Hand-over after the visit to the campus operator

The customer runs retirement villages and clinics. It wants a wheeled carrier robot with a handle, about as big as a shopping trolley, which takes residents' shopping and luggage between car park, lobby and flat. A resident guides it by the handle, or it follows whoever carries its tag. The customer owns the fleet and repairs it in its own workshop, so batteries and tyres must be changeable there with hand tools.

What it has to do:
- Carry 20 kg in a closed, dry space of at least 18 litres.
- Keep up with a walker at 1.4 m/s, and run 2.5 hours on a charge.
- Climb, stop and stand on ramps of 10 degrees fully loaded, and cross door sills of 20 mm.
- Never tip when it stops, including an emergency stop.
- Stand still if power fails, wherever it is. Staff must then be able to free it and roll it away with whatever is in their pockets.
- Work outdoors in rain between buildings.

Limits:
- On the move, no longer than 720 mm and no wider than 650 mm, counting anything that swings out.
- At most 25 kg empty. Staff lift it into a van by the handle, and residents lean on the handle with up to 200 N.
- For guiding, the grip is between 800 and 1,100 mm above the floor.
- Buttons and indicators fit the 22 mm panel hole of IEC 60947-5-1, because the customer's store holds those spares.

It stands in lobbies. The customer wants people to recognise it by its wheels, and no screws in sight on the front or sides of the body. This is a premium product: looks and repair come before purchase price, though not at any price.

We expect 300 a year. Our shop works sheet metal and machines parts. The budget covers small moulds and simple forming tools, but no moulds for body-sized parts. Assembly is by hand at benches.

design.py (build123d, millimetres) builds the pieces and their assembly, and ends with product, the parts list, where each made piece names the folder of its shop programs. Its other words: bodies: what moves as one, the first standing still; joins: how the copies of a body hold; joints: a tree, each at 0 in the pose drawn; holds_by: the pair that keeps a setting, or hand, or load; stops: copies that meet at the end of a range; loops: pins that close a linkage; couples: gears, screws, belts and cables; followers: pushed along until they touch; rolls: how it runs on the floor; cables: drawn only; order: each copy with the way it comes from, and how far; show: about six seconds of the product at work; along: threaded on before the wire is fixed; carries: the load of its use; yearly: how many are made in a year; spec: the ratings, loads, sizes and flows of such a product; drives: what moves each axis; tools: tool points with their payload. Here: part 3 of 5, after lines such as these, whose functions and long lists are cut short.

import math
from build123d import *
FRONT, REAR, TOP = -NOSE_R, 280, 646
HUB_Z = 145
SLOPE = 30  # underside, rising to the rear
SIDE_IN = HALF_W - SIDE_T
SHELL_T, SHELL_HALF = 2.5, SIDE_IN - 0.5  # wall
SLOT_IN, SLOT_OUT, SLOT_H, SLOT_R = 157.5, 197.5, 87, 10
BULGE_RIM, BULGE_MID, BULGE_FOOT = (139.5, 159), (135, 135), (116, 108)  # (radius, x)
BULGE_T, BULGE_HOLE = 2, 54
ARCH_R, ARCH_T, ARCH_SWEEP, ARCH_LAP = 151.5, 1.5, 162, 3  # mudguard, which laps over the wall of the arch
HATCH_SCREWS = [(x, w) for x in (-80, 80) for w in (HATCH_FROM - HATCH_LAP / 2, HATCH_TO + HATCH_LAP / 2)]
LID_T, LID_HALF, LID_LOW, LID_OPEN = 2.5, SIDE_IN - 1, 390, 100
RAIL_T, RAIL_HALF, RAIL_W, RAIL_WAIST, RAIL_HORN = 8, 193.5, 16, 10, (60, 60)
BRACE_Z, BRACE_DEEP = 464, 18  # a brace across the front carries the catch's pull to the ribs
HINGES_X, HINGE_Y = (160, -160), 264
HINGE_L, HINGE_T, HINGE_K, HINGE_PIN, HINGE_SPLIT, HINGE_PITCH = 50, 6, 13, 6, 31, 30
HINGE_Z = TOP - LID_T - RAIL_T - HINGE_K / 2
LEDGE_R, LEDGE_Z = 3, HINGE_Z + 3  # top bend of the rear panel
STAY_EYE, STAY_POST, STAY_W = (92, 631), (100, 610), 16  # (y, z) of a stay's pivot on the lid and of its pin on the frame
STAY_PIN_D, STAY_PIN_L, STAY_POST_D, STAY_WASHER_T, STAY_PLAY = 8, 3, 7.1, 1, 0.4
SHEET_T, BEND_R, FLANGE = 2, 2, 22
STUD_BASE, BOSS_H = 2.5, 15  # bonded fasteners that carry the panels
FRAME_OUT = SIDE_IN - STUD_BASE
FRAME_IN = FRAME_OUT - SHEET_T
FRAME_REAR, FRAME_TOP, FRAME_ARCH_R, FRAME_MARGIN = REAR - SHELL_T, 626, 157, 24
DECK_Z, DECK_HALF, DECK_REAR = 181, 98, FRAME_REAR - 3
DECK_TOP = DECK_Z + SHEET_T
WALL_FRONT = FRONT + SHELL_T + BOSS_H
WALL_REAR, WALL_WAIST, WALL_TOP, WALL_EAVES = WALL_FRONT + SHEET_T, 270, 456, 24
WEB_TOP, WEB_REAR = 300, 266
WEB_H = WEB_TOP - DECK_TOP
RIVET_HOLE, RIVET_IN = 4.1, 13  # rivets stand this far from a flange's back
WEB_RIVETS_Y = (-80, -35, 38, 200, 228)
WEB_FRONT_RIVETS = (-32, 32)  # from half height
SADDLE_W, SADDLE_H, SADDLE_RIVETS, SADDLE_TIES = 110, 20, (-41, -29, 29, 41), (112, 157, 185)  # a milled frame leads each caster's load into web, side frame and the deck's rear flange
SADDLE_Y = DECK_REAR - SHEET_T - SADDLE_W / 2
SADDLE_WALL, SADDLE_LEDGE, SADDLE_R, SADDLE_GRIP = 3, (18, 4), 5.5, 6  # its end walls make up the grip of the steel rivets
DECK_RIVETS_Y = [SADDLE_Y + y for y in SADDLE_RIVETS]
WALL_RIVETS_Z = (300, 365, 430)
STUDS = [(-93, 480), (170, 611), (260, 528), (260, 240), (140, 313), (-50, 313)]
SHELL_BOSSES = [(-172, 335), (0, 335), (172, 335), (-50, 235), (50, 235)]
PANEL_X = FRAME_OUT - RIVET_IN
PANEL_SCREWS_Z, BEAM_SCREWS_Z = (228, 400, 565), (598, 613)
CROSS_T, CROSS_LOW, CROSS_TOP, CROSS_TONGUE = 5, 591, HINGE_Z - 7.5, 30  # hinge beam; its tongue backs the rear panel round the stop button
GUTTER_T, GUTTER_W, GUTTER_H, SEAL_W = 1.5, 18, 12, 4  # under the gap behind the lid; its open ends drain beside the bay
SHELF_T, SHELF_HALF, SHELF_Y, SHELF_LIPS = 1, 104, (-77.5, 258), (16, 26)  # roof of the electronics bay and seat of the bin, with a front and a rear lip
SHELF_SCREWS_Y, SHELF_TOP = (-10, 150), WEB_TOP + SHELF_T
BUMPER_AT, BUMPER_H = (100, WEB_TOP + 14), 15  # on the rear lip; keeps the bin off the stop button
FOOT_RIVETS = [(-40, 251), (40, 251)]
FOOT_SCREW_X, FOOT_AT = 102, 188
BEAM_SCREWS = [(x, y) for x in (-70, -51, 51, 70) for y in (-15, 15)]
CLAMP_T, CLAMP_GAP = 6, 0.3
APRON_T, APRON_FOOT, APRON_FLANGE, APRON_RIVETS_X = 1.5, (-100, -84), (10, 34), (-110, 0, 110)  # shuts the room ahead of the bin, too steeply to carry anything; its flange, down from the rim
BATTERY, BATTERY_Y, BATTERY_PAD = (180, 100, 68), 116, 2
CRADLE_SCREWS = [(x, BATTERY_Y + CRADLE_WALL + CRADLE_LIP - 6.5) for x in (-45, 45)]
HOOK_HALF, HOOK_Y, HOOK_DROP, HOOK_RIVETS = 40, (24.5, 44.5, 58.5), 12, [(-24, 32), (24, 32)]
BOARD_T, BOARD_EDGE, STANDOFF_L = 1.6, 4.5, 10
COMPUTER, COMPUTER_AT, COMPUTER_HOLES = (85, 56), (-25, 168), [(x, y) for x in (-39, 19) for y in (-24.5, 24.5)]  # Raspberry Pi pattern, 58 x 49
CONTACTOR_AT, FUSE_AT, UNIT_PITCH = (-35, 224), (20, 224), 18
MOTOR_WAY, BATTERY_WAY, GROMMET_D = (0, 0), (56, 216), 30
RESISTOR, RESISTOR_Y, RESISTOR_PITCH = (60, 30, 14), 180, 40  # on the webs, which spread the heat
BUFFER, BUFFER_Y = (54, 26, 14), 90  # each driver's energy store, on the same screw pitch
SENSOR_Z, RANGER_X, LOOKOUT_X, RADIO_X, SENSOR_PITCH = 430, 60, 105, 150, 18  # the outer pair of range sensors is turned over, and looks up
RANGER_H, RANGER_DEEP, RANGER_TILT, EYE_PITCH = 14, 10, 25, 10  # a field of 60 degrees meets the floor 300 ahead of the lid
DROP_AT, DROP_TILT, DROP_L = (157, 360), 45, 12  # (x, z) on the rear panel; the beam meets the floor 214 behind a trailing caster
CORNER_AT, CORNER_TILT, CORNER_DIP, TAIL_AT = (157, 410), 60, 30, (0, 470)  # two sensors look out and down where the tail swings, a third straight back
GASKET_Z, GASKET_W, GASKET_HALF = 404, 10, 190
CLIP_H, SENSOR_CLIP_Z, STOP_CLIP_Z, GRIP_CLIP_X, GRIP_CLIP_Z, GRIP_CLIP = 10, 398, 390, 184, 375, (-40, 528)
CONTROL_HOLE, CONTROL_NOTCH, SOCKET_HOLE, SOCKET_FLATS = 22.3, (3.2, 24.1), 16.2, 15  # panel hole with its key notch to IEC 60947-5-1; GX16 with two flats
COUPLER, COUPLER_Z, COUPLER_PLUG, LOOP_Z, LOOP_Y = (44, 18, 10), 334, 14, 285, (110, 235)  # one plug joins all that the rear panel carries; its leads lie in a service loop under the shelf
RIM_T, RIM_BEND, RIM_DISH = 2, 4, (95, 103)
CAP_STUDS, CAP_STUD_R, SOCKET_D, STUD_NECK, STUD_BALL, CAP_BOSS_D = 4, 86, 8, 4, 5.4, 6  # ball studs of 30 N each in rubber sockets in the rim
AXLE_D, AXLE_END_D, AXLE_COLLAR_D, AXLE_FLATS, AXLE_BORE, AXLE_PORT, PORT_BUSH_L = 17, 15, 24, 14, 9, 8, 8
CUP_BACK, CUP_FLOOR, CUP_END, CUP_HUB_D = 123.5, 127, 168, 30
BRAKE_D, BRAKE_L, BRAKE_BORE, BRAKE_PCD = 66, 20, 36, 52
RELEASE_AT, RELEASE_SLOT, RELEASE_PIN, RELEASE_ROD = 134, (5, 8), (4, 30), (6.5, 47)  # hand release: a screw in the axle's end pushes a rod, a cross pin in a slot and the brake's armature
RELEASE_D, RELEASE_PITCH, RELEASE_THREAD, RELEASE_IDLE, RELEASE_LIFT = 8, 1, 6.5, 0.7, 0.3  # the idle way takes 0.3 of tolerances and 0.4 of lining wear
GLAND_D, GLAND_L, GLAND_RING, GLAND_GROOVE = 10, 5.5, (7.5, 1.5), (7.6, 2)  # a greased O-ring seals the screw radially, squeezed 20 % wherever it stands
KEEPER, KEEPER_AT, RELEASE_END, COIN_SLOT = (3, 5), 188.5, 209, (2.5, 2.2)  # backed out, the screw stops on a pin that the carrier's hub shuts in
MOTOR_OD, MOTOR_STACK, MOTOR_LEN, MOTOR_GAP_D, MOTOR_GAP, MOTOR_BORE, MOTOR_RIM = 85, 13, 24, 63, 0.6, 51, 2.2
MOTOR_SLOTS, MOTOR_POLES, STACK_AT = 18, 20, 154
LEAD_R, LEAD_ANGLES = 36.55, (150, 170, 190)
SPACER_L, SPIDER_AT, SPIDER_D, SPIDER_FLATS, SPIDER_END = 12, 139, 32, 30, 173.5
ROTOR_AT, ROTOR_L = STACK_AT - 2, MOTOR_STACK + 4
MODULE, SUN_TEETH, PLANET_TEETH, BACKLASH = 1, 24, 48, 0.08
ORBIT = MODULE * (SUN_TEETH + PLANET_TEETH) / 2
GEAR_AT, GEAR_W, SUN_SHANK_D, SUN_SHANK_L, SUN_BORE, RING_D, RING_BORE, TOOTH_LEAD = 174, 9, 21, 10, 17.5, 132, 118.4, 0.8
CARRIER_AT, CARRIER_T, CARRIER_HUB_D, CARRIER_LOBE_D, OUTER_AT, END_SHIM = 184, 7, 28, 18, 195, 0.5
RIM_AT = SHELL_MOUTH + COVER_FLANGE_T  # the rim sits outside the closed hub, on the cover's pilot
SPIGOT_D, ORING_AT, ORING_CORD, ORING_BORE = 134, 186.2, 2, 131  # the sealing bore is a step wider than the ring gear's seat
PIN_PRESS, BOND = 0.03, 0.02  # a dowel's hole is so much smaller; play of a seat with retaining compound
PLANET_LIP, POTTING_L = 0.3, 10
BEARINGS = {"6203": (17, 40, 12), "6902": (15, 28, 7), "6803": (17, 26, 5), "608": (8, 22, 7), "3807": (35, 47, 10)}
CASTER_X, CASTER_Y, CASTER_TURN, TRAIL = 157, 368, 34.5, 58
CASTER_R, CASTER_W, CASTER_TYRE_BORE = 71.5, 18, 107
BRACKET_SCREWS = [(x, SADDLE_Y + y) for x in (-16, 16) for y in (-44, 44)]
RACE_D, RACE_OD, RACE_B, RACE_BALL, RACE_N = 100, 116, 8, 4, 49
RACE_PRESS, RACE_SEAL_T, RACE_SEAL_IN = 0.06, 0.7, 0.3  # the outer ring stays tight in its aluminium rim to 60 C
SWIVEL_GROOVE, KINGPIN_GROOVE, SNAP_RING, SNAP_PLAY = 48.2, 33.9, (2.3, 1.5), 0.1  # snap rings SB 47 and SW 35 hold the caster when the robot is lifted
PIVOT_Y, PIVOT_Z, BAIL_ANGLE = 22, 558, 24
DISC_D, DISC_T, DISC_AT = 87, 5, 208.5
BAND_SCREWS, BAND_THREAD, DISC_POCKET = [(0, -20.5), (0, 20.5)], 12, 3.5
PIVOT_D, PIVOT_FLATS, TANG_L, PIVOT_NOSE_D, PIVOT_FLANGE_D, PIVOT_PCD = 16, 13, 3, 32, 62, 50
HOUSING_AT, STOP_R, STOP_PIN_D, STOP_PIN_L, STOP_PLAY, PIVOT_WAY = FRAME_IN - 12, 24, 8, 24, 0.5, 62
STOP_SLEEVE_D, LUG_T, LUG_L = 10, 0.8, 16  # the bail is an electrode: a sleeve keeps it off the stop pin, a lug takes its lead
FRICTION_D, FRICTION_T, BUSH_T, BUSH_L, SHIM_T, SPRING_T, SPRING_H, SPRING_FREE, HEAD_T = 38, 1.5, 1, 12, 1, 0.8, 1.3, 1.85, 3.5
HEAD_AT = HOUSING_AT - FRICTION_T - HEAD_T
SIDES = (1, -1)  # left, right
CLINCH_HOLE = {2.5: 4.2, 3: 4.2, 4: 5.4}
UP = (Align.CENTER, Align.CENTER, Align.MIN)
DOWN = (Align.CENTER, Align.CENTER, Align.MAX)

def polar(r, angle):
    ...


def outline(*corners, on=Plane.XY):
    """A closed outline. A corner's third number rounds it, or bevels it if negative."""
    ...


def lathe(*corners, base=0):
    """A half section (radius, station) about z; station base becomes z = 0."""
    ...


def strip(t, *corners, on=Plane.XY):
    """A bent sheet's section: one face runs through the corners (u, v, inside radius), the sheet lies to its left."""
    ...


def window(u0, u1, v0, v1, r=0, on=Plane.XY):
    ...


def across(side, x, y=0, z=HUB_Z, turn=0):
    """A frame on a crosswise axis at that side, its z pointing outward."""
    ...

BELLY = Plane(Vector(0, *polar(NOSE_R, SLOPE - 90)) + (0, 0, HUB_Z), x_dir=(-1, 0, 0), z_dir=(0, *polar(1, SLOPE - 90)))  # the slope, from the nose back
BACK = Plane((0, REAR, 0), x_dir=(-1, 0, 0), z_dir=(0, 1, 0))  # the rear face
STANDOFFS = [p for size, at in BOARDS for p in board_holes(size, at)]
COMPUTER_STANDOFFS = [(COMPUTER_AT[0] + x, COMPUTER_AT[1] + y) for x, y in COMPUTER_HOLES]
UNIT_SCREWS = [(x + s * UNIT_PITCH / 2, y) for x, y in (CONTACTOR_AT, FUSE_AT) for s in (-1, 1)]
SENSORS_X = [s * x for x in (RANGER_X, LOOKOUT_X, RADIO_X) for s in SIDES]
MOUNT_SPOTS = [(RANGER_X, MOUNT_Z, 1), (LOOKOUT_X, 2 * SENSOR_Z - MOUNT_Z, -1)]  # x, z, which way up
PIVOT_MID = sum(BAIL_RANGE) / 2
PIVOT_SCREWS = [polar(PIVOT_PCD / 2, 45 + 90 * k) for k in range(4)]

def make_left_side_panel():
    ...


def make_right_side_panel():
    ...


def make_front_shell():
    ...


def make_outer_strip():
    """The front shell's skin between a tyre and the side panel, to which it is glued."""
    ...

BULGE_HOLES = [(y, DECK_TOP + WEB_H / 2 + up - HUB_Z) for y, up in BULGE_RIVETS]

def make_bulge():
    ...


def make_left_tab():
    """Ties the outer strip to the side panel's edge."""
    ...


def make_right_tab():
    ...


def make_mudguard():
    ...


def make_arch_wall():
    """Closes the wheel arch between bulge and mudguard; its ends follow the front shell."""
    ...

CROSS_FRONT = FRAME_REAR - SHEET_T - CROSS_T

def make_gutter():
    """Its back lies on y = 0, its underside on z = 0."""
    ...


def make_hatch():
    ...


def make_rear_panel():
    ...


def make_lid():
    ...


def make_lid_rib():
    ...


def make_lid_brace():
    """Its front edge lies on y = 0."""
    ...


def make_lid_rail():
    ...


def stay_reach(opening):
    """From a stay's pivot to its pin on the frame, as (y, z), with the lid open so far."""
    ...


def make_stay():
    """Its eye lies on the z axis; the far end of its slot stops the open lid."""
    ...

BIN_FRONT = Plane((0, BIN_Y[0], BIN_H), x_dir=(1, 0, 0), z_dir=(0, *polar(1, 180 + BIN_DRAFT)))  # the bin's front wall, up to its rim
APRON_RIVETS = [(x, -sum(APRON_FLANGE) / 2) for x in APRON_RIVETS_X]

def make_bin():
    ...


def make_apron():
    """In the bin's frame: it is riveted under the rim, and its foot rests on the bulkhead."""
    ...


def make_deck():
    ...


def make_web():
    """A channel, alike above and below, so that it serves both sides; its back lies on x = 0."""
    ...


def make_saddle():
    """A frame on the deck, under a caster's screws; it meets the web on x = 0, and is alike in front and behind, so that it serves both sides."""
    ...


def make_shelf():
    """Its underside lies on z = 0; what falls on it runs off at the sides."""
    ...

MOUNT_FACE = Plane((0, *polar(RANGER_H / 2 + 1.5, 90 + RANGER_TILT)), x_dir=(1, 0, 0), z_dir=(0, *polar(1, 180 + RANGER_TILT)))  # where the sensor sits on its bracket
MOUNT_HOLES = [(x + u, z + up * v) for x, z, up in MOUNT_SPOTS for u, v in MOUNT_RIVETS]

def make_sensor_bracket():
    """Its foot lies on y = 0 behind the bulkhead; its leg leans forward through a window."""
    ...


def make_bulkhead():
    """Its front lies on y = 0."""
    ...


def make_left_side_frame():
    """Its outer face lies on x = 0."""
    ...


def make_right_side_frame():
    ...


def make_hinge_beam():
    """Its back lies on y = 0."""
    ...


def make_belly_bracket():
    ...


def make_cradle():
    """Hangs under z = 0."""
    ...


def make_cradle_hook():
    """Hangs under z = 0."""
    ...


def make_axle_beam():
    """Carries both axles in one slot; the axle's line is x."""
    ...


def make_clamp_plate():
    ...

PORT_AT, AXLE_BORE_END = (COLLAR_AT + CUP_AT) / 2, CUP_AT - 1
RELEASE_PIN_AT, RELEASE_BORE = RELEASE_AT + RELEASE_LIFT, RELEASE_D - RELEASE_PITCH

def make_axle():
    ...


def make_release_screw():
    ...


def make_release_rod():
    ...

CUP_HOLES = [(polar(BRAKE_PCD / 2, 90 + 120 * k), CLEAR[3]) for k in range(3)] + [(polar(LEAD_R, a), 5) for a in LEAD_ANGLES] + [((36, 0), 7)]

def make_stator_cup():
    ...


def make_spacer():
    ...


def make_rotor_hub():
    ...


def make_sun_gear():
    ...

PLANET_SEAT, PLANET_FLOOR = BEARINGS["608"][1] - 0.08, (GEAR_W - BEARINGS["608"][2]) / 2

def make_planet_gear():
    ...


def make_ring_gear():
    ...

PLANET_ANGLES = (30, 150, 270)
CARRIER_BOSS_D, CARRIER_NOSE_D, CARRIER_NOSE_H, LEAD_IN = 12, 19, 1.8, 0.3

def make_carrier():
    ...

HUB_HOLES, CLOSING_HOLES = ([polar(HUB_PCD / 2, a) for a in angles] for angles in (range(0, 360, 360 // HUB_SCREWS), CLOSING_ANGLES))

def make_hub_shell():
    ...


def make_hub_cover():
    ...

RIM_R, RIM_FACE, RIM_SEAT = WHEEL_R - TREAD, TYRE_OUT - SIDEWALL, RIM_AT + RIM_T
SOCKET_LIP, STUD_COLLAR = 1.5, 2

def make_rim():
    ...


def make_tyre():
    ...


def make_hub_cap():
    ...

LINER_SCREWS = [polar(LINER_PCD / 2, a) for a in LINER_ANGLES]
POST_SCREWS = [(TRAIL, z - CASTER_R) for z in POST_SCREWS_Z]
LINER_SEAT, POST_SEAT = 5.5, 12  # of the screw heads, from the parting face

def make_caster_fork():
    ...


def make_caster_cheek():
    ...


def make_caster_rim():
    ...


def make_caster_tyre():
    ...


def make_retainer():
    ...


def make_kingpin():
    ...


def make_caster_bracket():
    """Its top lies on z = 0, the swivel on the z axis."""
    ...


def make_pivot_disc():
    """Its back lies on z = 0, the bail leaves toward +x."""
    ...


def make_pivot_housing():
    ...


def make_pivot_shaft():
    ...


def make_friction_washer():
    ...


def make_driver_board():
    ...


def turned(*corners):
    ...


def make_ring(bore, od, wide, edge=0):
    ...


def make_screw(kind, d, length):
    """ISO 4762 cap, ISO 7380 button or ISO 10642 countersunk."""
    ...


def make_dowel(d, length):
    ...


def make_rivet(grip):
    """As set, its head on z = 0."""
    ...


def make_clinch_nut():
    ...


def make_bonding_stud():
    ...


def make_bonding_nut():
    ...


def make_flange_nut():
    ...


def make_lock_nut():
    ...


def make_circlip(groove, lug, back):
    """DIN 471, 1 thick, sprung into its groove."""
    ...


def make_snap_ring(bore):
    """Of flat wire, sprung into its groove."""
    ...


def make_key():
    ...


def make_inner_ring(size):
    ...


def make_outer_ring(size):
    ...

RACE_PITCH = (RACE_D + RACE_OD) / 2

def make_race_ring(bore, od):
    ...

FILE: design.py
def make_race_balls():
    with BuildPart() as balls:
        with BuildSketch(Plane.XZ):  # cage
            with Locations((RACE_PITCH / 2, RACE_B / 2 + 0.2 * RACE_BALL)):
                Rectangle(0.35 * RACE_BALL, 0.8 * RACE_BALL)
        revolve(axis=Axis.Z)
        with Locations((0, 0, RACE_B / 2)):
            with PolarLocations(RACE_PITCH / 2, RACE_N):
                Sphere(RACE_BALL / 2)
    return balls.part


def make_shaft_seal():
    r = AXLE_D / 2
    return turned((r + 1.5, 0), (15, 0, -0.5), (15, 7, -0.5), (13.2, 7), (13.2, 2), (r + 2, 2), (r + 2.6, 6.6), (r + 1.6, 6.6), (r, 5), (r + 1.4, 2))


def make_o_ring(bore, cord):
    with BuildPart() as ring:
        Torus((bore + cord) / 2, cord / 2)
    return ring.part


def make_cap_socket():
    """Sits in the rim, whose outer face is z = 0."""
    neck, hole, rim = STUD_NECK / 2, SOCKET_D / 2, SOCKET_D / 2 + 2
    return turned((neck, SOCKET_LIP, -0.8), (rim, SOCKET_LIP, 0.6), (rim, 0), (hole, 0), (hole, -RIM_T), (rim, -RIM_T), (rim, -RIM_T - SOCKET_LIP, -1), (neck, -RIM_T - SOCKET_LIP))


STUD_THREAD = 8


def make_ball_stud():
    """Its collar bears on z = 0; its shank cuts its own thread."""
    throat = -STUD_COLLAR - RIM_T - 2 * SOCKET_LIP
    with BuildPart() as stud:
        with BuildSketch():
            RegularPolygon(3.5, 6, major_radius=False)
        extrude(amount=-STUD_COLLAR)
        revolve(lathe((0, throat - 1), (STUD_NECK / 2, throat - 1), (STUD_NECK / 2, 0), (1.5, 0), (1.5, STUD_THREAD, -0.6), (0, STUD_THREAD)), Axis.Z)
        with Locations((0, 0, throat - math.sqrt(STUD_BALL**2 - STUD_NECK**2) / 2)):
            Sphere(STUD_BALL / 2)
    return stud.part


def make_lug():
    """Its tongue lies on z = 0, its barrel toward +x."""
    with BuildPart() as lug:
        with BuildSketch():
            Circle(4)
            add(window(0, LUG_L / 2 + 1, -1.2, 1.2))
            Circle(2.15, mode=Mode.SUBTRACT)
        extrude(amount=LUG_T)
        with Locations(Location((LUG_L / 2, 0, 1.7), (0, 90, 0))):
            Cylinder(1.6, LUG_L / 2, align=UP)
    return lug.part


def make_bush():
    r = PIVOT_D / 2
    return turned((r, BUSH_T - BUSH_L), (r + 1, BUSH_T - BUSH_L, -0.5), (r + 1, 0), (12, 0), (12, BUSH_T), (r, BUSH_T, -0.3))


def make_disc_spring():
    """As fitted, its outer edge on z = 0."""
    return turned((15.75, 0), (15.75, SPRING_T), (8.15, SPRING_H), (8.15, SPRING_H - SPRING_T))


def make_grommet():
    hole, rim = GROMMET_D / 2, GROMMET_D / 2 + 2.5
    return turned((12, 2.2, 0.5), (rim, 2.2, 0.9), (rim, 0), (hole, 0), (hole, -SHEET_T), (rim, -SHEET_T), (rim, -SHEET_T - 2.2, 0.9), (12, -SHEET_T - 2.2, 0.5))


def make_cable_clip():
    """Holds cables that run along y, CLIP_H over its base."""
    with BuildPart() as clip:
        extrude(window(-6, 6, -6, 6, 2), 1.5)
        with BuildSketch(Plane.XZ):
            Rectangle(3, CLIP_H, align=(Align.CENTER, Align.MIN))
            with Locations((0, CLIP_H)):
                Circle(3.6)
                Circle(2.4, mode=Mode.SUBTRACT)
        extrude(amount=2.5, both=True)
    return clip.part


def make_bumper():
    return turned((0, 0), (10, 0), (8, BUMPER_H, 2), (0, BUMPER_H))


PHASE_WAY, PHASE_PITCH, SENSOR_WAY = -1.5, 2.1, 2  # of the cables in the axle


def make_potting():
    """Seals the axle's bore round the motor's cables."""
    with BuildPart() as plug:
        with BuildSketch():
            Circle((AXLE_BORE - BOND) / 2)
            with Locations((PHASE_WAY, 0)):
                SlotCenterToCenter(2 * PHASE_PITCH, PHASE_PITCH, rotation=90, mode=Mode.SUBTRACT)
            with Locations((SENSOR_WAY, 0)):
                Circle(1.55, mode=Mode.SUBTRACT)
        extrude(amount=POTTING_L)
    return plug.part


COIL_H, COIL_OUT, COIL_IN = (MOTOR_LEN - MOTOR_STACK) / 2, MOTOR_OD / 2 - MOTOR_RIM, MOTOR_GAP_D / 2 + 1.3
LEAD_L = 15


def make_motor_stack():
    with BuildPart() as stack:
        revolve(window(MOTOR_GAP_D / 2, MOTOR_OD / 2, 0, MOTOR_STACK, on=Plane.XZ), Axis.Z)
        with PolarLocations(MOTOR_GAP_D / 2, MOTOR_SLOTS):
            Box(2.4, 1.2, MOTOR_STACK, align=UP, mode=Mode.SUBTRACT)
    return stack.part


def make_motor_windings():
    with BuildPart() as windings:
        for base, s in ((0, -1), (MOTOR_STACK, 1)):
            revolve(lathe((COIL_IN, base), (COIL_OUT, base), (COIL_OUT, base + s * COIL_H, -1.6), (COIL_IN, base + s * COIL_H, -1.6)), Axis.Z)
            with Locations((0, 0, base + s * COIL_H)):
                with PolarLocations(LEAD_R, MOTOR_SLOTS):
                    Box(COIL_OUT - COIL_IN + 2, 1.1, 1.5 * COIL_H, mode=Mode.SUBTRACT)
    return windings.part


def make_motor_rotor():
    outer = MOTOR_GAP_D / 2 - MOTOR_GAP
    with BuildPart() as rotor:
        with Locations((0, 0, MOTOR_STACK / 2)):
            Cylinder(outer, ROTOR_L)
            Cylinder(MOTOR_BORE / 2, ROTOR_L, mode=Mode.SUBTRACT)
            with PolarLocations(outer, MOTOR_POLES):
                Box(1.1 * (outer - MOTOR_BORE / 2), 0.5, ROTOR_L, mode=Mode.SUBTRACT)  # between the magnets
    return rotor.part


def make_motor_leads():
    """Phase leads and Hall board, on the upper end windings."""
    top = MOTOR_STACK + COIL_H
    with BuildPart() as leads:
        with Locations(*[(*polar(LEAD_R, -a), top) for a in LEAD_ANGLES]):
            Cylinder(1, LEAD_L, align=UP)
        revolve(window(MOTOR_GAP_D / 2 + 0.4, LEAD_R + 2, top, top + 1.2, on=Plane.XZ.rotated((0, 0, -90))), Axis.Z, 180)
        with Locations((0, 0, MOTOR_STACK + 0.2)):
            with PolarLocations(MOTOR_GAP_D / 2 + 0.65, 3, -12, 36):
                Box(1, 2.8, COIL_H + 0.8, align=UP)
        with Locations((LEAD_R, 0, top)):
            with GridLocations(0, 1.4, 1, 5):
                Box(1.2, 1.2, 2.5, align=UP)  # pads of the sensor leads
    return leads.part


BRAKE_DISC, BRAKE_POLE, BRAKE_SCREWS = (14.5, 17.5), 11, [at for at, _ in CUP_HOLES[:3]]


def make_brake_body():
    """Coil, springs and back plate round the room of armature and disc."""
    r, bore = BRAKE_D / 2, BRAKE_BORE / 2
    with BuildPart() as brake:
        revolve(lathe((bore, 0), (r, 0, -0.5), (r, BRAKE_L, -0.5), (bore, BRAKE_L), (bore, BRAKE_DISC[1] + 0.1), (r - 4, BRAKE_DISC[1] + 0.1), (r - 4, BRAKE_POLE), (bore, BRAKE_POLE)), Axis.Z)
        with Locations(*BRAKE_SCREWS):
            Cylinder(1.5, 8, align=UP, mode=Mode.SUBTRACT)
    return brake.part


def make_brake_armature():
    """Its release sleeve reaches back through the coil; two notches pass the cross pin, and a quarter turn puts the flange behind it."""
    low, sleeve, rim = BRAKE_POLE + RELEASE_LIFT, BRAKE_BORE / 2 - 0.2, BRAKE_D / 2 - 4.2
    seat, room = RELEASE_PIN_AT - RELEASE_PIN[0] / 2 - CUP_FLOOR, RELEASE_PIN[1] / 2 + 0.2
    with BuildPart() as armature:
        revolve(lathe((11, seat - 1.6), (sleeve, seat - 1.6), (sleeve, low), (rim, low), (rim, BRAKE_DISC[0]), (sleeve + 0.4, BRAKE_DISC[0]), (sleeve + 0.4, low + 0.8), (16.5, low + 0.8),
                      (16.5, low - 1), (room, low - 1), (room, seat), (11, seat)), Axis.Z)
        Box(RELEASE_PIN[0] + 1, 2 * room, seat, align=UP, mode=Mode.SUBTRACT)
    return armature.part


def make_brake_disc():
    hub, rim = BRAKE_BORE / 2 - 0.4, BRAKE_D / 2 - 5
    with BuildPart() as disc:
        revolve(lathe((0, 12.5), (hub, 12.5), (hub, BRAKE_DISC[0]), (rim, BRAKE_DISC[0]), (rim, BRAKE_DISC[1]), (hub, BRAKE_DISC[1]), (hub, 19.5), (0, 19.5)), Axis.Z)
        with BuildSketch():
            Circle(SPIDER_D / 2 + 0.03)
            Rectangle(2 * SPIDER_D, SPIDER_FLATS + 0.06, mode=Mode.INTERSECT)
        extrude(amount=BRAKE_L, mode=Mode.SUBTRACT)
        with Locations((0, 0, 19.5)):  # lead-in for the rotor hub's flats
            Cone(SPIDER_FLATS / 2, SPIDER_D / 2 + 0.8, 1.8, align=DOWN, mode=Mode.SUBTRACT)
    return disc.part


def make_read_head():
    with BuildPart() as head:
        extrude(window(BRAKE_BORE / 2 + 0.5, 30, -6, 6, 1), 0.8)
        extrude(window(BRAKE_BORE / 2 + 1, 22, -2, 2), 1.4)
    return head.part


def make_hinge_leaf(side, low, high):
    """Its back lies on z = 0; its barrel reaches from low to high along the pin."""
    inner, half = side * (HINGE_K / 2 + 0.3), HINGE_L / 2
    with BuildPart() as leaf:
        extrude(outline((inner, -half), (side * half, -half, 3), (side * half, half, 3), (inner, half)), HINGE_T)
        extrude(window(0, inner, low, high), HINGE_T)
        with Locations(Location((0, (low + high) / 2, HINGE_K / 2), (90, 0, 0))):
            Cylinder(HINGE_K / 2, high - low)
            Cylinder(HINGE_PIN / 2 + 0.02, high - low, mode=Mode.SUBTRACT)
        with Locations(*[(side * HINGE_PITCH / 2, s * HINGE_PITCH / 2, HINGE_T) for s in (-1, 1)]):
            CounterSinkHole(2.65, 5.6, counter_sink_angle=90)
    return leaf.part


def make_hinge_pin():
    with BuildPart() as pin:
        with Locations((0, 0, HINGE_K / 2)):
            Cylinder(HINGE_PIN / 2, HINGE_L - 1, rotation=(90, 0, 0))
    return pin.part


STOP_DEEP, STOP_BLOCK, STOP_TRAVEL = 47, (10, 38), 5
DRAWN_PANEL = 2  # panel nuts are drawn on a panel of this thickness

def control_key(low, high):
    """Lies in the notch of a panel hole, between those heights."""
    wide, over = CONTROL_NOTCH
    return Solid.extrude(window(0.1 - wide / 2, wide / 2 - 0.1, 10, over - CONTROL_HOLE / 2 - 0.3, on=Plane.XY.offset(low)), (0, 0, high - low))


def make_stop_body():
    with BuildPart() as body:
        revolve(lathe((0, -13), (11, -13), (11, 0), (14.75, 0), (14.75, 11, 1.2), (9.2, 11), (9.2, 5), (0, 5)), Axis.Z)
        add(control_key(-DRAWN_PANEL, 0))
    return body.part


def make_stop_head():
    return turned((0, 10), (9, 10), (9, 20), (20, 20, 1.5), (20, 39, 9.5), (0, 39))


def make_stop_nut():
    with BuildPart() as nut:
        with Locations((0, 0, -DRAWN_PANEL)):
            Cylinder(14.5, 6, align=DOWN)
            with PolarLocations(14.5, 12):
                Cylinder(1.45, 6, align=DOWN, mode=Mode.SUBTRACT)
            Cylinder(11, 6, align=DOWN, mode=Mode.SUBTRACT)
    return nut.part


def make_stop_contacts():
    with BuildPart() as contacts:
        extrude(window(-14.75, 14.75, -14.75, 14.75, 2, on=Plane.XY.offset(-13)), -6)
        with Locations((0, 0, -STOP_DEEP)):
            with GridLocations(STOP_BLOCK[0], 0, 2, 1):
                Box(STOP_BLOCK[0] - 0.3, STOP_BLOCK[1], STOP_DEEP - 19, align=UP)
        with Locations((0, 0, 8 - STOP_DEEP)):
            with GridLocations(*STOP_BLOCK, 2, 2):
                Box(4.5, 12, 4.5, mode=Mode.SUBTRACT)  # wire entries
    return contacts.part


def make_panel_nut(d, flats, high):
    with BuildPart() as nut:
        with BuildSketch(Plane.XY.offset(DRAWN_PANEL)):
            RegularPolygon(flats / 2, 6, major_radius=False)
            Circle(d / 2 + 0.04, mode=Mode.SUBTRACT)
        extrude(amount=high)
    return nut.part


ISOLATOR_DEEP, POLE_PITCH, SOCKET_DEEP, SOCKET_L = 30, 16, 12, 11.5


def make_isolator_body():
    """Its flange bears on the panel's back at z = 0."""
    with BuildPart() as body:
        revolve(lathe((0, -ISOLATOR_DEEP + 8), (16, -ISOLATOR_DEEP + 8, 2), (16, 0), (11, 0), (11, 12, -0.5), (6.1, 12), (6.1, 5.1), (8.1, 5.1), (8.1, 2), (0, 2)), Axis.Z)
        add(control_key(0, DRAWN_PANEL - 0.2))
        with Locations((0, 0, -ISOLATOR_DEEP)):
            with GridLocations(POLE_PITCH, 0, 2, 1):
                Cylinder(3, 8, align=UP)
    return body.part


def make_isolator_key():
    with BuildPart() as key:
        revolve(lathe((0, 2), (8, 2), (8, 5), (6, 5), (6, 18), (0, 18)), Axis.Z)
        extrude(window(-10, 10, 14, 32, 5, on=Plane.YZ), 2.5, both=True)
    return key.part


def make_socket():
    """Its flange bears on the panel's back at z = 0."""
    with BuildPart() as socket:
        revolve(lathe((0, -7.5), (8, -7.5), (8, -2.5), (9.5, -2.5), (9.5, 0), (8, 0), (8, SOCKET_L, -0.4), (6.6, SOCKET_L), (6.6, 1), (0, 1)), Axis.Z)
        for s in SIDES:
            extrude(window(s * SOCKET_FLATS / 2, s * SOCKET_HOLE, -SOCKET_HOLE, SOCKET_HOLE), SOCKET_L, mode=Mode.SUBTRACT)
        with Locations((0, 0, -SOCKET_DEEP)):
            with PolarLocations(3.8, 4, 45):
                Cylinder(1, SOCKET_DEEP + SOCKET_L - 2, align=UP)
    return socket.part


def make_socket_cap():
    """Pushed over the socket's mouth; a strap ties it to a ring that stays on the thread."""
    ring = DRAWN_PANEL + 2
    with BuildPart() as cap:
        revolve(lathe((0, SOCKET_L), (7.9, SOCKET_L), (7.9, SOCKET_L - 4), (9.5, SOCKET_L - 4), (9.5, SOCKET_L + 3, 1), (0, SOCKET_L + 3)), Axis.Z)
        revolve(window(8, 10, ring, ring + 1, on=Plane.XZ), Axis.Z)
        extrude(strip(1, (-9, ring + 1), (-10.2, ring + 1), (-10.2, SOCKET_L), (-9, SOCKET_L), on=Plane.YZ), 2, both=True)
    return cap.part


def make_coupler():
    """The socket's base lies on z = 0, its mouth toward -y."""
    wide, long, high = COUPLER
    with BuildPart() as socket:
        Box(wide, long, high, align=UP)
        add(make_coupler_plug(), mode=Mode.SUBTRACT)
    return socket.part


def make_coupler_plug():
    wide, long, high = COUPLER
    with BuildPart() as plug:
        extrude(outline((2 - wide / 2, 1), (wide / 2 - 2, 1), (wide / 2 - 2, high - 1, -2), (2 - wide / 2, high - 1, -2), on=Plane.XZ), long / 2 + COUPLER_PLUG)  # the bevels key it
    return plug.part


BATTERY_PLUG = (75, BATTERY[1] / 2 + 8, -35)


def make_battery():
    """Hangs under z = 0."""
    with BuildPart() as battery:
        Box(*BATTERY, align=DOWN)
        fillet(battery.edges(), 4)
        with Locations(BATTERY_PLUG):
            Box(22, 9, 18, align=(Align.CENTER, Align.MAX, Align.CENTER))
    return battery.part


def make_battery_pad():
    """As squeezed by the cradle."""
    with BuildPart() as pad:
        Box(BATTERY[0] - 10, BATTERY[1] - 10, BATTERY_PAD, align=UP)
    return pad.part


UNIT_H = 24


def make_switchgear(deep):
    """A relay or a fuse holder: two M4 inserts in its foot, blades on top."""
    with BuildPart() as unit:
        extrude(window(-15, 15, -deep / 2, deep / 2, 2), UNIT_H)
        with GridLocations(UNIT_PITCH, 0, 2, 1):
            Cylinder(2, 8, align=UP, mode=Mode.SUBTRACT)
        with Locations((0, 0, UNIT_H)):
            with GridLocations(POLE_PITCH, 0, 2, 1):
                Box(0.8, 6.3, 8, align=UP)
    return unit.part


def make_module(size):
    """A braking resistor or a buffer, with two M4 threads in its base."""
    with BuildPart() as module:
        Box(*size, align=UP)
        chamfer(module.edges().filter_by(Axis.X).group_by(Axis.Z)[-1], 3)
        with GridLocations(RESISTOR_PITCH, 0, 2, 1):
            Cylinder(2, 8, align=UP, mode=Mode.SUBTRACT)
    return module.part


def make_computer():
    with BuildPart() as computer:
        with BuildSketch():
            RectangleRounded(*COMPUTER, 3)
            with Locations(*COMPUTER_HOLES):
                Circle(1.35, mode=Mode.SUBTRACT)
        extrude(amount=BOARD_T)
        for box, high in (((-14, 4, -9, 9), 7), ((22, 42.5, -18, 18), 15), ((-35.5, 15.5, -27, -22), 10)):  # heat sink, ports, header
            extrude(window(*box), high)
    return computer.part


def make_sensor(high, eyes):
    """A sealed module with two M3 inserts in its back."""
    with BuildPart() as sensor:
        extrude(window(-13, 13, -high / 2, high / 2, 2), RANGER_DEEP)
        with GridLocations(SENSOR_PITCH, 0, 2, 1):
            Cylinder(1.5, 6, align=UP, mode=Mode.SUBTRACT)
        if eyes:
            with GridLocations(EYE_PITCH, 0, 2, 1):
                Cylinder(2.5, RANGER_DEEP + 1.5, align=UP)
    return sensor.part


def make_light_barrier():
    """Foam between a range sensor's emitter and receiver, as squeezed by the shut lid; in the frame of the sensor's bracket."""
    top, low = (MOUNT_FACE.from_local_coords((0, s * RANGER_H / 2, RANGER_DEEP)) for s in SIDES)
    lid = FRONT + LID_T - WALL_REAR
    with BuildPart() as barrier:
        extrude(outline((top.Y, top.Z), (low.Y, low.Z), (lid, low.Z - 3), (lid, top.Z), on=Plane.YZ), 2, both=True)
    return barrier.part


def panel_unit():
    """A keyed body that snaps into the panel whose outer face is z = 0."""
    with BuildPart() as unit:
        revolve(lathe((0, -DROP_L), (11, -DROP_L, -1), (11, -SHELL_T - 3), (11.6, -SHELL_T), (11, -SHELL_T), (11, 0), (13.5, 0), (13.5, 2, -1), (0, 2)), Axis.Z)
        add(control_key(-SHELL_T, 0))
    return unit.part


def make_panel_sensor(tilt):
    """Its eye leans toward -y, away from the key."""
    with BuildPart() as sensor:
        with Locations(Location((0, 0, 0), (tilt, 0, 0))):
            Cylinder(7, 4 + tilt / 6, align=UP)
        split(bisect_by=Plane.XY)
        add(panel_unit())
    return sensor.part


def make_start_button():
    with BuildPart() as button:
        add(panel_unit())
        revolve(window(8, 9.5, 1.5, 2, on=Plane.XZ), Axis.Z, mode=Mode.SUBTRACT)  # ring light
    return button.part


def make_gauge():
    with BuildPart() as gauge:
        add(panel_unit())
        with Locations((0, 0, 2)):
            with GridLocations(3.6, 0, 5, 1):
                Box(2.4, 8, 0.5, align=DOWN, mode=Mode.SUBTRACT)  # bars
    return gauge.part


def make_sounder():
    with BuildPart() as sounder:
        add(panel_unit())
        with Locations((0, 0, 2)):
            with PolarLocations(5, 6):
                Cylinder(1.25, 2, align=DOWN, mode=Mode.SUBTRACT)  # sound holes
    return sounder.part


LID_GAP, STRIKE_T = WALL_FRONT - FRONT - LID_T, 1.5


def make_magnet():
    return turned((2, 0), (4, 0), (4, 7), (12.5, 7), (12.5, LID_GAP - STRIKE_T), (0, LID_GAP - STRIKE_T), (0, 8), (2, 8))


def make_strike():
    return turned((0, 0), (13.5, 0), (13.5, STRIKE_T, -0.4), (0, STRIKE_T))


def make_gasket():
    """As squeezed by the shut lid."""
    with BuildPart() as gasket:
        Box(2 * GASKET_HALF, GASKET_W, LID_GAP, align=UP)
    return gasket.part


def make_ledge_seal():
    """As squeezed between the hinge beam and the rear panel's ledge."""
    with BuildPart() as seal:
        Box(2 * (FRAME_IN - 5), SEAL_W, LEDGE_Z - SHELL_T - CROSS_TOP, align=UP)
    return seal.part


# ---- Places
def facing(normal, *points):
    return [Plane(p, z_dir=normal).location for p in points]


def each(frames, z=0, spots=((0, 0),), turn=0, flip=0):
    return [frame * Location((*spot, z), (flip, 0, turn)) for frame in frames for spot in spots]


def sideways(x, spots, way=1):
    """At both sides, pointing outward (1) or inward (-1)."""
    return [place for s in SIDES for place in facing((s * way, 0, 0), *[(s * x, y, z) for y, z in spots])]


def mirrored(spots):
    return [(s * x, y) for s in SIDES for x, y in spots]


X, Y, Z, FORE, BELOW = (1, 0, 0), (0, 1, 0), (0, 0, 1), (0, -1, 0), (0, 0, -1)
DRIVES = [across(s, 0, turn=90 - 90 * s) for s in SIDES]
MOTORS = each(DRIVES, STACK_AT + MOTOR_STACK, flip=180)
SWIVELS = [Location((s * CASTER_X, CASTER_Y, 0), (0, 0, CASTER_TURN)) for s in SIDES]
CASTERS = [swivel * Location((-TRAIL, 0, CASTER_R), (90, 0, 0)) for swivel in SWIVELS]
PIVOTS, HOUSINGS = ([across(s, 0, PIVOT_Y, PIVOT_Z, turn) for s in SIDES] for turn in (BAIL_ANGLE, PIVOT_MID))
PLANETS = [drive * Location((*polar(ORBIT, a), 0), (0, 0, a + 180 / PLANET_TEETH)) for drive in DRIVES for a in PLANET_ANGLES]
LID_LEAVES = [Plane((x, HINGE_Y, HINGE_Z + HINGE_K / 2), x_dir=(0, -1, 0), z_dir=(0, 0, -1)).location for x in HINGES_X]
BEAM_LEAVES = [Plane((x, HINGE_Y + HINGE_K / 2, HINGE_Z), x_dir=(0, 0, 1), z_dir=(0, -1, 0)).location for x in HINGES_X]
EYES, POSTS = (sideways(RAIL_HALF, [spot], -1) for spot in (STAY_EYE, STAY_POST))  # from the rib's and the standoff's inner face inward
STAY_STACK, STAY_WAY = 2 * STAY_WASHER_T + STAY_PIN_L, stay_reach(0).normalized()
STAYS = [Plane((s * (RAIL_HALF - STAY_STACK / 2), *STAY_EYE), x_dir=(0, STAY_WAY.X, STAY_WAY.Y), z_dir=X).location for s in SIDES]
DECK, SLOPED = [Location((0, 0, DECK_Z))], [BELLY.location]
WALL = [Plane.XZ.offset(-WALL_FRONT).location]  # the bulkhead's front, in (x, z)
PANEL = [BACK.location]
TUB, COUPLING = Location((0, 0, SHELF_TOP)), Plane((0, REAR - SHELL_T, COUPLER_Z), x_dir=X, z_dir=FORE).location
FOOT_SCREWS, PANEL_SCREWS = mirrored([(FOOT_SCREW_X, FOOT_AT)]), mirrored([(PANEL_X, z) for z in PANEL_SCREWS_Z])
RADIO_SCREWS = mirrored([(RADIO_X + s * SENSOR_PITCH / 2, SENSOR_Z) for s in SIDES])
MOUNTS = [Location((s * x, WALL_REAR, z), (0, 90 - 90 * up, 0)) for x, z, up in MOUNT_SPOTS for s in SIDES]
RANGERS = [mount * MOUNT_FACE.location for mount in MOUNTS]
RESISTORS, BUFFERS = ([Plane((s * (DECK_HALF - SHEET_T), y, DECK_TOP + WEB_H / 2), x_dir=FORE, z_dir=(-s, 0, 0)).location for s in SIDES] for y in (RESISTOR_Y, BUFFER_Y))
SHELF, SHELF_SCREWS = [Location((0, 0, WEB_TOP))], mirrored([(DECK_HALF - RIVET_IN, y) for y in SHELF_SCREWS_Y])
LUG = across(1, HEAD_AT, PIVOT_Y, PIVOT_Z, -90) * Location((0, 0, 0), (180, 0, 0))
CLIPS = [Plane((x, WALL_REAR, z), x_dir=X, z_dir=Y).location for x, z in [(x, SENSOR_CLIP_Z) for x in SENSORS_X] + [(GRIP_CLIP_X, GRIP_CLIP_Z)]]
CLIPS += [Plane((FRAME_IN, *GRIP_CLIP), x_dir=Z, z_dir=(-1, 0, 0)).location] + each(PANEL, -SHELL_T, [(0, STOP_CLIP_Z)], flip=180)

RIVETS = {
    "webs": each(DECK, 0, mirrored([(DECK_HALF - RIVET_IN, y) for y in WEB_RIVETS_Y]), flip=180),
    "bulkhead": each(WALL, 0, mirrored([(DECK_HALF - RIVET_IN, DECK_TOP + WEB_H / 2 + z) for z in WEB_FRONT_RIVETS])),
    "bulges": each(DRIVES, DECK_HALF + BULGE_T, BULGE_HOLES),
    "foot": each(DECK, SHEET_T, FOOT_RIVETS + HOOK_RIVETS),
    "sides": sideways(FRAME_OUT, [(WALL_FRONT + RIVET_IN, z) for z in WALL_RIVETS_Z]),
    "apron": each([TUB * BIN_FRONT.location], APRON_T, APRON_RIVETS),
    "rangers": each(WALL, 0, mirrored(MOUNT_HOLES)),
}
FASTENERS = {
    "Rivet": [place for places in RIVETS.values() for place in places],
    "Saddle rivet": sideways(DECK_HALF - SHEET_T, [(y, DECK_TOP + RIVET_IN) for y in DECK_RIVETS_Y], -1) + sideways(FRAME_OUT, [(y, DECK_Z + RIVET_IN) for y in DECK_RIVETS_Y]),
    "Tie rivet": facing(Y, *[(s * x, DECK_REAR, DECK_Z + RIVET_IN) for s in SIDES for x in SADDLE_TIES]),
    "Cradle nut": each(DECK, SHEET_T, CRADLE_SCREWS),
    "Panel nut": each(PANEL, -SHELL_T - SHEET_T, [(-x, z) for x, z in PANEL_SCREWS], flip=180),
    "Foot nut": each(SLOPED, -SHELL_T - SHEET_T, FOOT_SCREWS, flip=180),
    "Beam screw": each(DECK, SHEET_T, BEAM_SCREWS),
    "Clamp screw": each(DECK, HUB_Z - DECK_Z - AXLE_FLATS / 2 - CLAMP_T, BEAM_SCREWS, flip=180),
    "Bracket screw": each(DECK, SHEET_T + SADDLE_LEDGE[1], mirrored([(CASTER_X + x, y) for x, y in BRACKET_SCREWS])),
    "Board screw": each(DECK, STANDOFF_L + BOARD_T, STANDOFFS),
    "Computer screw": each(DECK, STANDOFF_L + BOARD_T, COMPUTER_STANDOFFS),
    "Switchgear screw": each(DECK, 0, UNIT_SCREWS, flip=180),
    "Cradle screw": each(DECK, -SHEET_T, CRADLE_SCREWS, flip=180),
    "Sensor screw": each(RANGERS, -SHEET_T, mirrored([(SENSOR_PITCH / 2, 0)]), flip=180) + each(WALL, -SHEET_T, RADIO_SCREWS, flip=180),
    "Magnet screw": each(WALL, -SHEET_T, [(0, SENSOR_Z)], flip=180),
    "Shell nut": each(WALL, BOSS_H, SHELL_BOSSES, flip=180),
    "Shell screw": each(WALL, -SHEET_T, SHELL_BOSSES, flip=180),
    "Foot screw": each(SLOPED, 0, FOOT_SCREWS),
    "Hatch nut": each(SLOPED, -SHELL_T, HATCH_SCREWS, flip=180),
    "Hatch screw": each(SLOPED, SHELL_T, HATCH_SCREWS),
    "Panel screw": each(PANEL, 0, PANEL_SCREWS),
    "Side stud": sideways(SIDE_IN, STUDS, -1),
    "Side nut": sideways(FRAME_IN, STUDS, -1),
    "Hinge beam screw": each(PANEL, -SHELL_T, mirrored([(PANEL_X, z) for z in BEAM_SCREWS_Z])),
    "Lid screw": each(LID_LEAVES, HINGE_T, [(HINGE_PITCH / 2, s * HINGE_PITCH / 2) for s in SIDES]),
    "Hinge screw": each(BEAM_LEAVES, HINGE_T, [(-HINGE_PITCH / 2, s * HINGE_PITCH / 2) for s in SIDES]),
    "Stay post": each(POSTS, 0, flip=180),
    "Stay screw": each(EYES, -LID_T, flip=180),
    "Stay washer": each(EYES + POSTS, 0) + each(EYES + POSTS, STAY_STACK - STAY_WASHER_T),
    "Stay spacer": each(EYES + POSTS, STAY_WASHER_T),
    "Stay nut": each(EYES, STAY_STACK),
    "Stay post screw": each(POSTS, STAY_STACK),
    "Cable clip": CLIPS,
    "Brake screw": each(DRIVES, CUP_BACK, BRAKE_SCREWS, flip=180),
    "Cover screw": each(DRIVES, RIM_SEAT, HUB_HOLES),
    "Closing screw": each(DRIVES, RIM_AT - 0.07, CLOSING_HOLES),
    "Liner screw": each(CASTERS, -LINER_SEAT, LINER_SCREWS, flip=180),
    "Post screw": each(CASTERS, -POST_SEAT, POST_SCREWS, flip=180),
    "Band screw": each(PIVOTS, DISC_AT + 0.07, BAND_SCREWS, flip=180),
    "Housing nut": each(HOUSINGS, FRAME_OUT, PIVOT_SCREWS),
    "Housing screw": each(HOUSINGS, HOUSING_AT, PIVOT_SCREWS, flip=180),
    "Pivot screw": each(PIVOTS[:1], HEAD_AT - LUG_T, flip=180) + each(PIVOTS[1:], HEAD_AT, flip=180),
    "Shelf nut": each(SHELF, -SHEET_T, SHELF_SCREWS, flip=180),
    "Shelf screw": each(SHELF, SHELF_T, SHELF_SCREWS),
    "Resistor screw": each(RESISTORS, -SHEET_T, mirrored([(RESISTOR_PITCH / 2, 0)]), flip=180),
    "Buffer screw": each(BUFFERS, -SHEET_T, mirrored([(RESISTOR_PITCH / 2, 0)]), flip=180),
}
SCREWS = {
    "Beam screw": ("cap", 6, 12), "Clamp screw": ("cap", 6, 16), "Bracket screw": ("cap", 6, 16), "Board screw": ("button", 3, 6), "Switchgear screw": ("button", 4, 8),
    "Cradle screw": ("button", 4, 8), "Sensor screw": ("button", 3, 6), "Magnet screw": ("button", 4, 8), "Shell screw": ("button", 4, 8), "Foot screw": ("button", 4, 8),
    "Hatch screw": ("button", 4, 12), "Panel screw": ("button", 4, 8), "Hinge beam screw": ("button", 4, 8), "Lid screw": ("countersunk", 5, 12), "Hinge screw": ("countersunk", 5, 12),
    "Brake screw": ("cap", 3, 10), "Cover screw": ("button", 5, 14), "Liner screw": ("cap", 3, 10), "Post screw": ("cap", 4, 25), "Band screw": ("countersunk", 4, 14),
    "Housing screw": ("cap", 4, 16), "Pivot screw": ("cap", 4, 40), "Computer screw": ("button", 2.5, 6), "Stay screw": ("button", 4, 14), "Stay post screw": ("button", 4, 12),
    "Closing screw": ("countersunk", 4, 10), "Shelf screw": ("button", 4, 8), "Resistor screw": ("button", 4, 8), "Buffer screw": ("button", 4, 8),
}
CABLE_BUSHES = [drive * Location((s * (AXLE_COLLAR_D / 2 - PORT_BUSH_L), 0, PORT_AT), (0, s * 90, 0)) for drive in DRIVES for s in SIDES]
PLANET_BEARING_AT = GEAR_AT + PLANET_FLOOR

if __name__ == "__main__":
    screws = {name: make_screw(*size) for name, size in SCREWS.items()}
    rivet, saddle_rivet, tie_rivet = (make_rivet(grip) for grip in (2 * SHEET_T, SADDLE_GRIP, SHEET_T + SADDLE_WALL))
    clinch_nut, bonding_nut, stud, flange_nut = make_clinch_nut(), make_bonding_nut(), make_bonding_stud(), make_flange_nut()
    standoff, grommet, gasket, magnet, strike = make_ring(3, CLINCH_HOLE[3], STANDOFF_L), make_grommet(), make_gasket(), make_magnet(), make_strike()
    web, bulge, mudguard, lid_rib, clamp_plate = make_web(), make_bulge(), make_mudguard(), make_lid_rib(), make_clamp_plate()
    axle, stator_cup, spacer, rotor_hub, carrier, key = make_axle(), make_stator_cup(), make_spacer(), make_rotor_hub(), make_carrier(), make_key()
    sun, planet, ring, planet_pin = make_sun_gear(), make_planet_gear(), make_ring_gear(), make_dowel(BEARINGS["608"][0], 16)
    hub_shell, hub_cover, rim, tyre, hub_cap, seal, o_ring = make_hub_shell(), make_hub_cover(), make_rim(), make_tyre(), make_hub_cap(), make_shaft_seal(), make_o_ring(ORING_BORE, ORING_CORD)
    stack, windings, leads, rotor = make_motor_stack(), make_motor_windings(), make_motor_leads(), make_motor_rotor()
    brake, brake_disc, read_head, encoder_ring = make_brake_body(), make_brake_disc(), make_read_head(), make_ring(SPIDER_D + 0.04, 44, 3)
    inner, outer = ({size: make(size) for size in BEARINGS} for make in (make_inner_ring, make_outer_ring))
    axle_clip, kingpin_clip, cable_bush = make_circlip(16.2, 3.8, 2.3), make_snap_ring(KINGPIN_GROOVE), make_ring(AXLE_PORT - 1, AXLE_PORT, PORT_BUSH_L)
    bracket, kingpin, fork, cheek = make_caster_bracket(), make_kingpin(), make_caster_fork(), make_caster_cheek()
    caster_rim, caster_tyre, retainer = make_caster_rim(), make_caster_tyre(), make_retainer()
    race_inner, race_outer, race_balls = make_race_ring(RACE_D, RACE_PITCH - 0.6 * RACE_BALL), make_race_ring(RACE_PITCH + 0.6 * RACE_BALL, RACE_OD), make_race_balls()
    disc, housing, shaft, friction_washer = make_pivot_disc(), make_pivot_housing(), make_pivot_shaft(), make_friction_washer()
    bush, shim, disc_spring, stop_pin = make_bush(), make_ring(PIVOT_D + 0.1, 22, SHIM_T), make_disc_spring(), make_dowel(STOP_PIN_D, STOP_PIN_L)
    fixed_leaf, moving_leaf, hinge_pin = make_hinge_leaf(-1, -HINGE_L / 2, HINGE_SPLIT - HINGE_L / 2), make_hinge_leaf(1, HINGE_SPLIT - HINGE_L / 2 + 0.2, HINGE_L / 2), make_hinge_pin()
    stay, stay_post, stay_spacer, stay_washer, lock_nut = make_stay(), make_ring(4, STAY_POST_D, FRAME_OUT - RAIL_HALF), make_ring(4.3, STAY_PIN_D, STAY_PIN_L), make_ring(4.3, 12, STAY_WASHER_T), make_lock_nut()
    end_shim, potting, clip, bumper, computer_standoff = make_ring(AXLE_END_D + 0.1, CARRIER_NOSE_D, END_SHIM), make_potting(), make_cable_clip(), make_bumper(), make_ring(2.5, CLINCH_HOLE[2.5], STANDOFF_L)
    driver, ranger, radio, drop_sensor = make_driver_board(), make_sensor(RANGER_H, True), make_sensor(30, False), make_panel_sensor(DROP_TILT)
    corner_sensor, buffer, keeper = make_panel_sensor(CORNER_TILT), make_module(BUFFER), make_dowel(*KEEPER)
    saddle, arch_wall, outer_strip, sensor_bracket, light_barrier, resistor = make_saddle(), make_arch_wall(), make_outer_strip(), make_sensor_bracket(), make_light_barrier(), make_module(RESISTOR)
    armature, release_pin, release_rod, release_screw, release_seal = make_brake_armature(), make_dowel(*RELEASE_PIN), make_release_rod(), make_release_screw(), make_o_ring(*GLAND_RING)
    ball_stud, cap_socket, swivel_clip, race_seal = make_ball_stud(), make_cap_socket(), make_snap_ring(SWIVEL_GROOVE - 2 * SNAP_RING[0]), make_ring(RACE_PITCH - 0.6 * RACE_BALL, RACE_PITCH + 0.6 * RACE_BALL, RACE_SEAL_T)
    pivot_clip, stop_sleeve = make_circlip(15.2, 3.7, 2.2), make_ring(STOP_PIN_D + 2 * BOND, STOP_SLEEVE_D, STOP_PIN_L - FRAME_IN + HOUSING_AT)
    assembly = Compound(children=[
        DECK[0] * make_deck(),  # Deck-1

        *[Location((s * DECK_HALF, 0, DECK_TOP + WEB_H / 2), (0, 90 - 90 * s, 0)) * web for s in SIDES],  # Web
        *[Location((s * DECK_HALF, SADDLE_Y, DECK_TOP), (0, 0, 90 - 90 * s)) * saddle for s in SIDES],  # Saddle
        SHELF[0] * make_shelf(),  # Shelf-1
        Location((0, WALL_FRONT, 0)) * make_bulkhead(),  # Bulkhead-1
        *[place * sensor_bracket for place in MOUNTS],  # Sensor bracket
        Location((FRAME_OUT, 0, 0)) * make_left_side_frame(),  # Left side frame-1
        Location((-FRAME_OUT, 0, 0)) * make_right_side_frame(),  # Right side frame-1
        Location((0, FRAME_REAR - SHEET_T, 0)) * make_hinge_beam(),  # Hinge beam-1
        Location((0, CROSS_FRONT, CROSS_LOW)) * make_gutter(),  # Gutter-1
        Location((0, CROSS_FRONT + CROSS_T / 2, CROSS_TOP)) * make_ledge_seal(),  # Ledge seal-1
        Location() * make_belly_bracket(),  # Belly bracket-1
        Location((0, BATTERY_Y, DECK_Z)) * make_cradle(),  # Cradle-1
        DECK[0] * make_cradle_hook(),  # Cradle hook-1
        Location((0, 0, HUB_Z)) * make_axle_beam(),  # Axle beam-1
        *[Location((0, 0, HUB_Z - AXLE_FLATS / 2), (0, 0, 90 - 90 * s)) * clamp_plate for s in SIDES],  # Clamp plate
        Location((SIDE_IN, 0, 0)) * make_left_side_panel(),  # Left side panel-1
        Location((-SIDE_IN, 0, 0)) * make_right_side_panel(),  # Right side panel-1
        Location((0, 0, HUB_Z)) * make_left_tab(),  # Left tab-1
        Location((0, 0, HUB_Z)) * make_right_tab(),  # Right tab-1
        *[across(s, BULGE_RIM[1] - ARCH_LAP, turn=(90 + SLOPE) / 2) * mudguard for s in SIDES],  # Mudguard
        *[across(s, BULGE_RIM[1], turn=(90 + SLOPE) / 2) * arch_wall for s in SIDES],  # Arch wall
        *[Location((s * (SIDE_IN + SLOT_OUT) / 2, 0, 0)) * outer_strip for s in SIDES],  # Outer strip
        Location() * make_front_shell(),  # Front shell-1
        *[place * bulge for place in each(DRIVES, DECK_HALF)],  # Bulge
        BELLY.location * make_hatch(),  # Hatch-1
        Location() * make_rear_panel(),  # Rear panel-1
        TUB * make_bin(),  # Bin-1
        TUB * make_apron(),  # Apron-1
        Location() * make_lid(),  # Lid-1
        *[Location((s * (RAIL_HALF + LID_T / 2), 0, 0)) * lid_rib for s in SIDES],  # Lid rib
        Location((0, FRONT + LID_T, BRACE_Z)) * make_lid_brace(),  # Lid brace-1
        Location((0, 0, TOP - LID_T - RAIL_T)) * make_lid_rail(),  # Lid rail-1
        *[place * fixed_leaf for place in BEAM_LEAVES],  # Hinge fixed leaf
        *[place * hinge_pin for place in BEAM_LEAVES],  # Hinge pin
        *[place * moving_leaf for place in LID_LEAVES],  # Hinge moving leaf
        *[place * stay for place in STAYS],  # Stay
        *[place * stay_post for place in FASTENERS["Stay post"]],  # Stay post
        *[place * stay_washer for place in FASTENERS["Stay washer"]],  # Stay washer
        *[place * stay_spacer for place in FASTENERS["Stay spacer"]],  # Stay spacer
        *[place * lock_nut for place in FASTENERS["Stay nut"]],  # Stay nut
        *[place * bumper for place in facing(FORE, *[(x, SHELF_Y[1], z) for x, z in mirrored([BUMPER_AT])])],  # Bumper
        WALL[0] * Location((0, GASKET_Z, 0)) * gasket,  # Gasket-1
        WALL[0] * Location((0, SENSOR_Z, 0)) * magnet,  # Catch magnet-1
        WALL[0] * Location((0, SENSOR_Z, LID_GAP), (180, 0, 0)) * strike,  # Strike plate-1
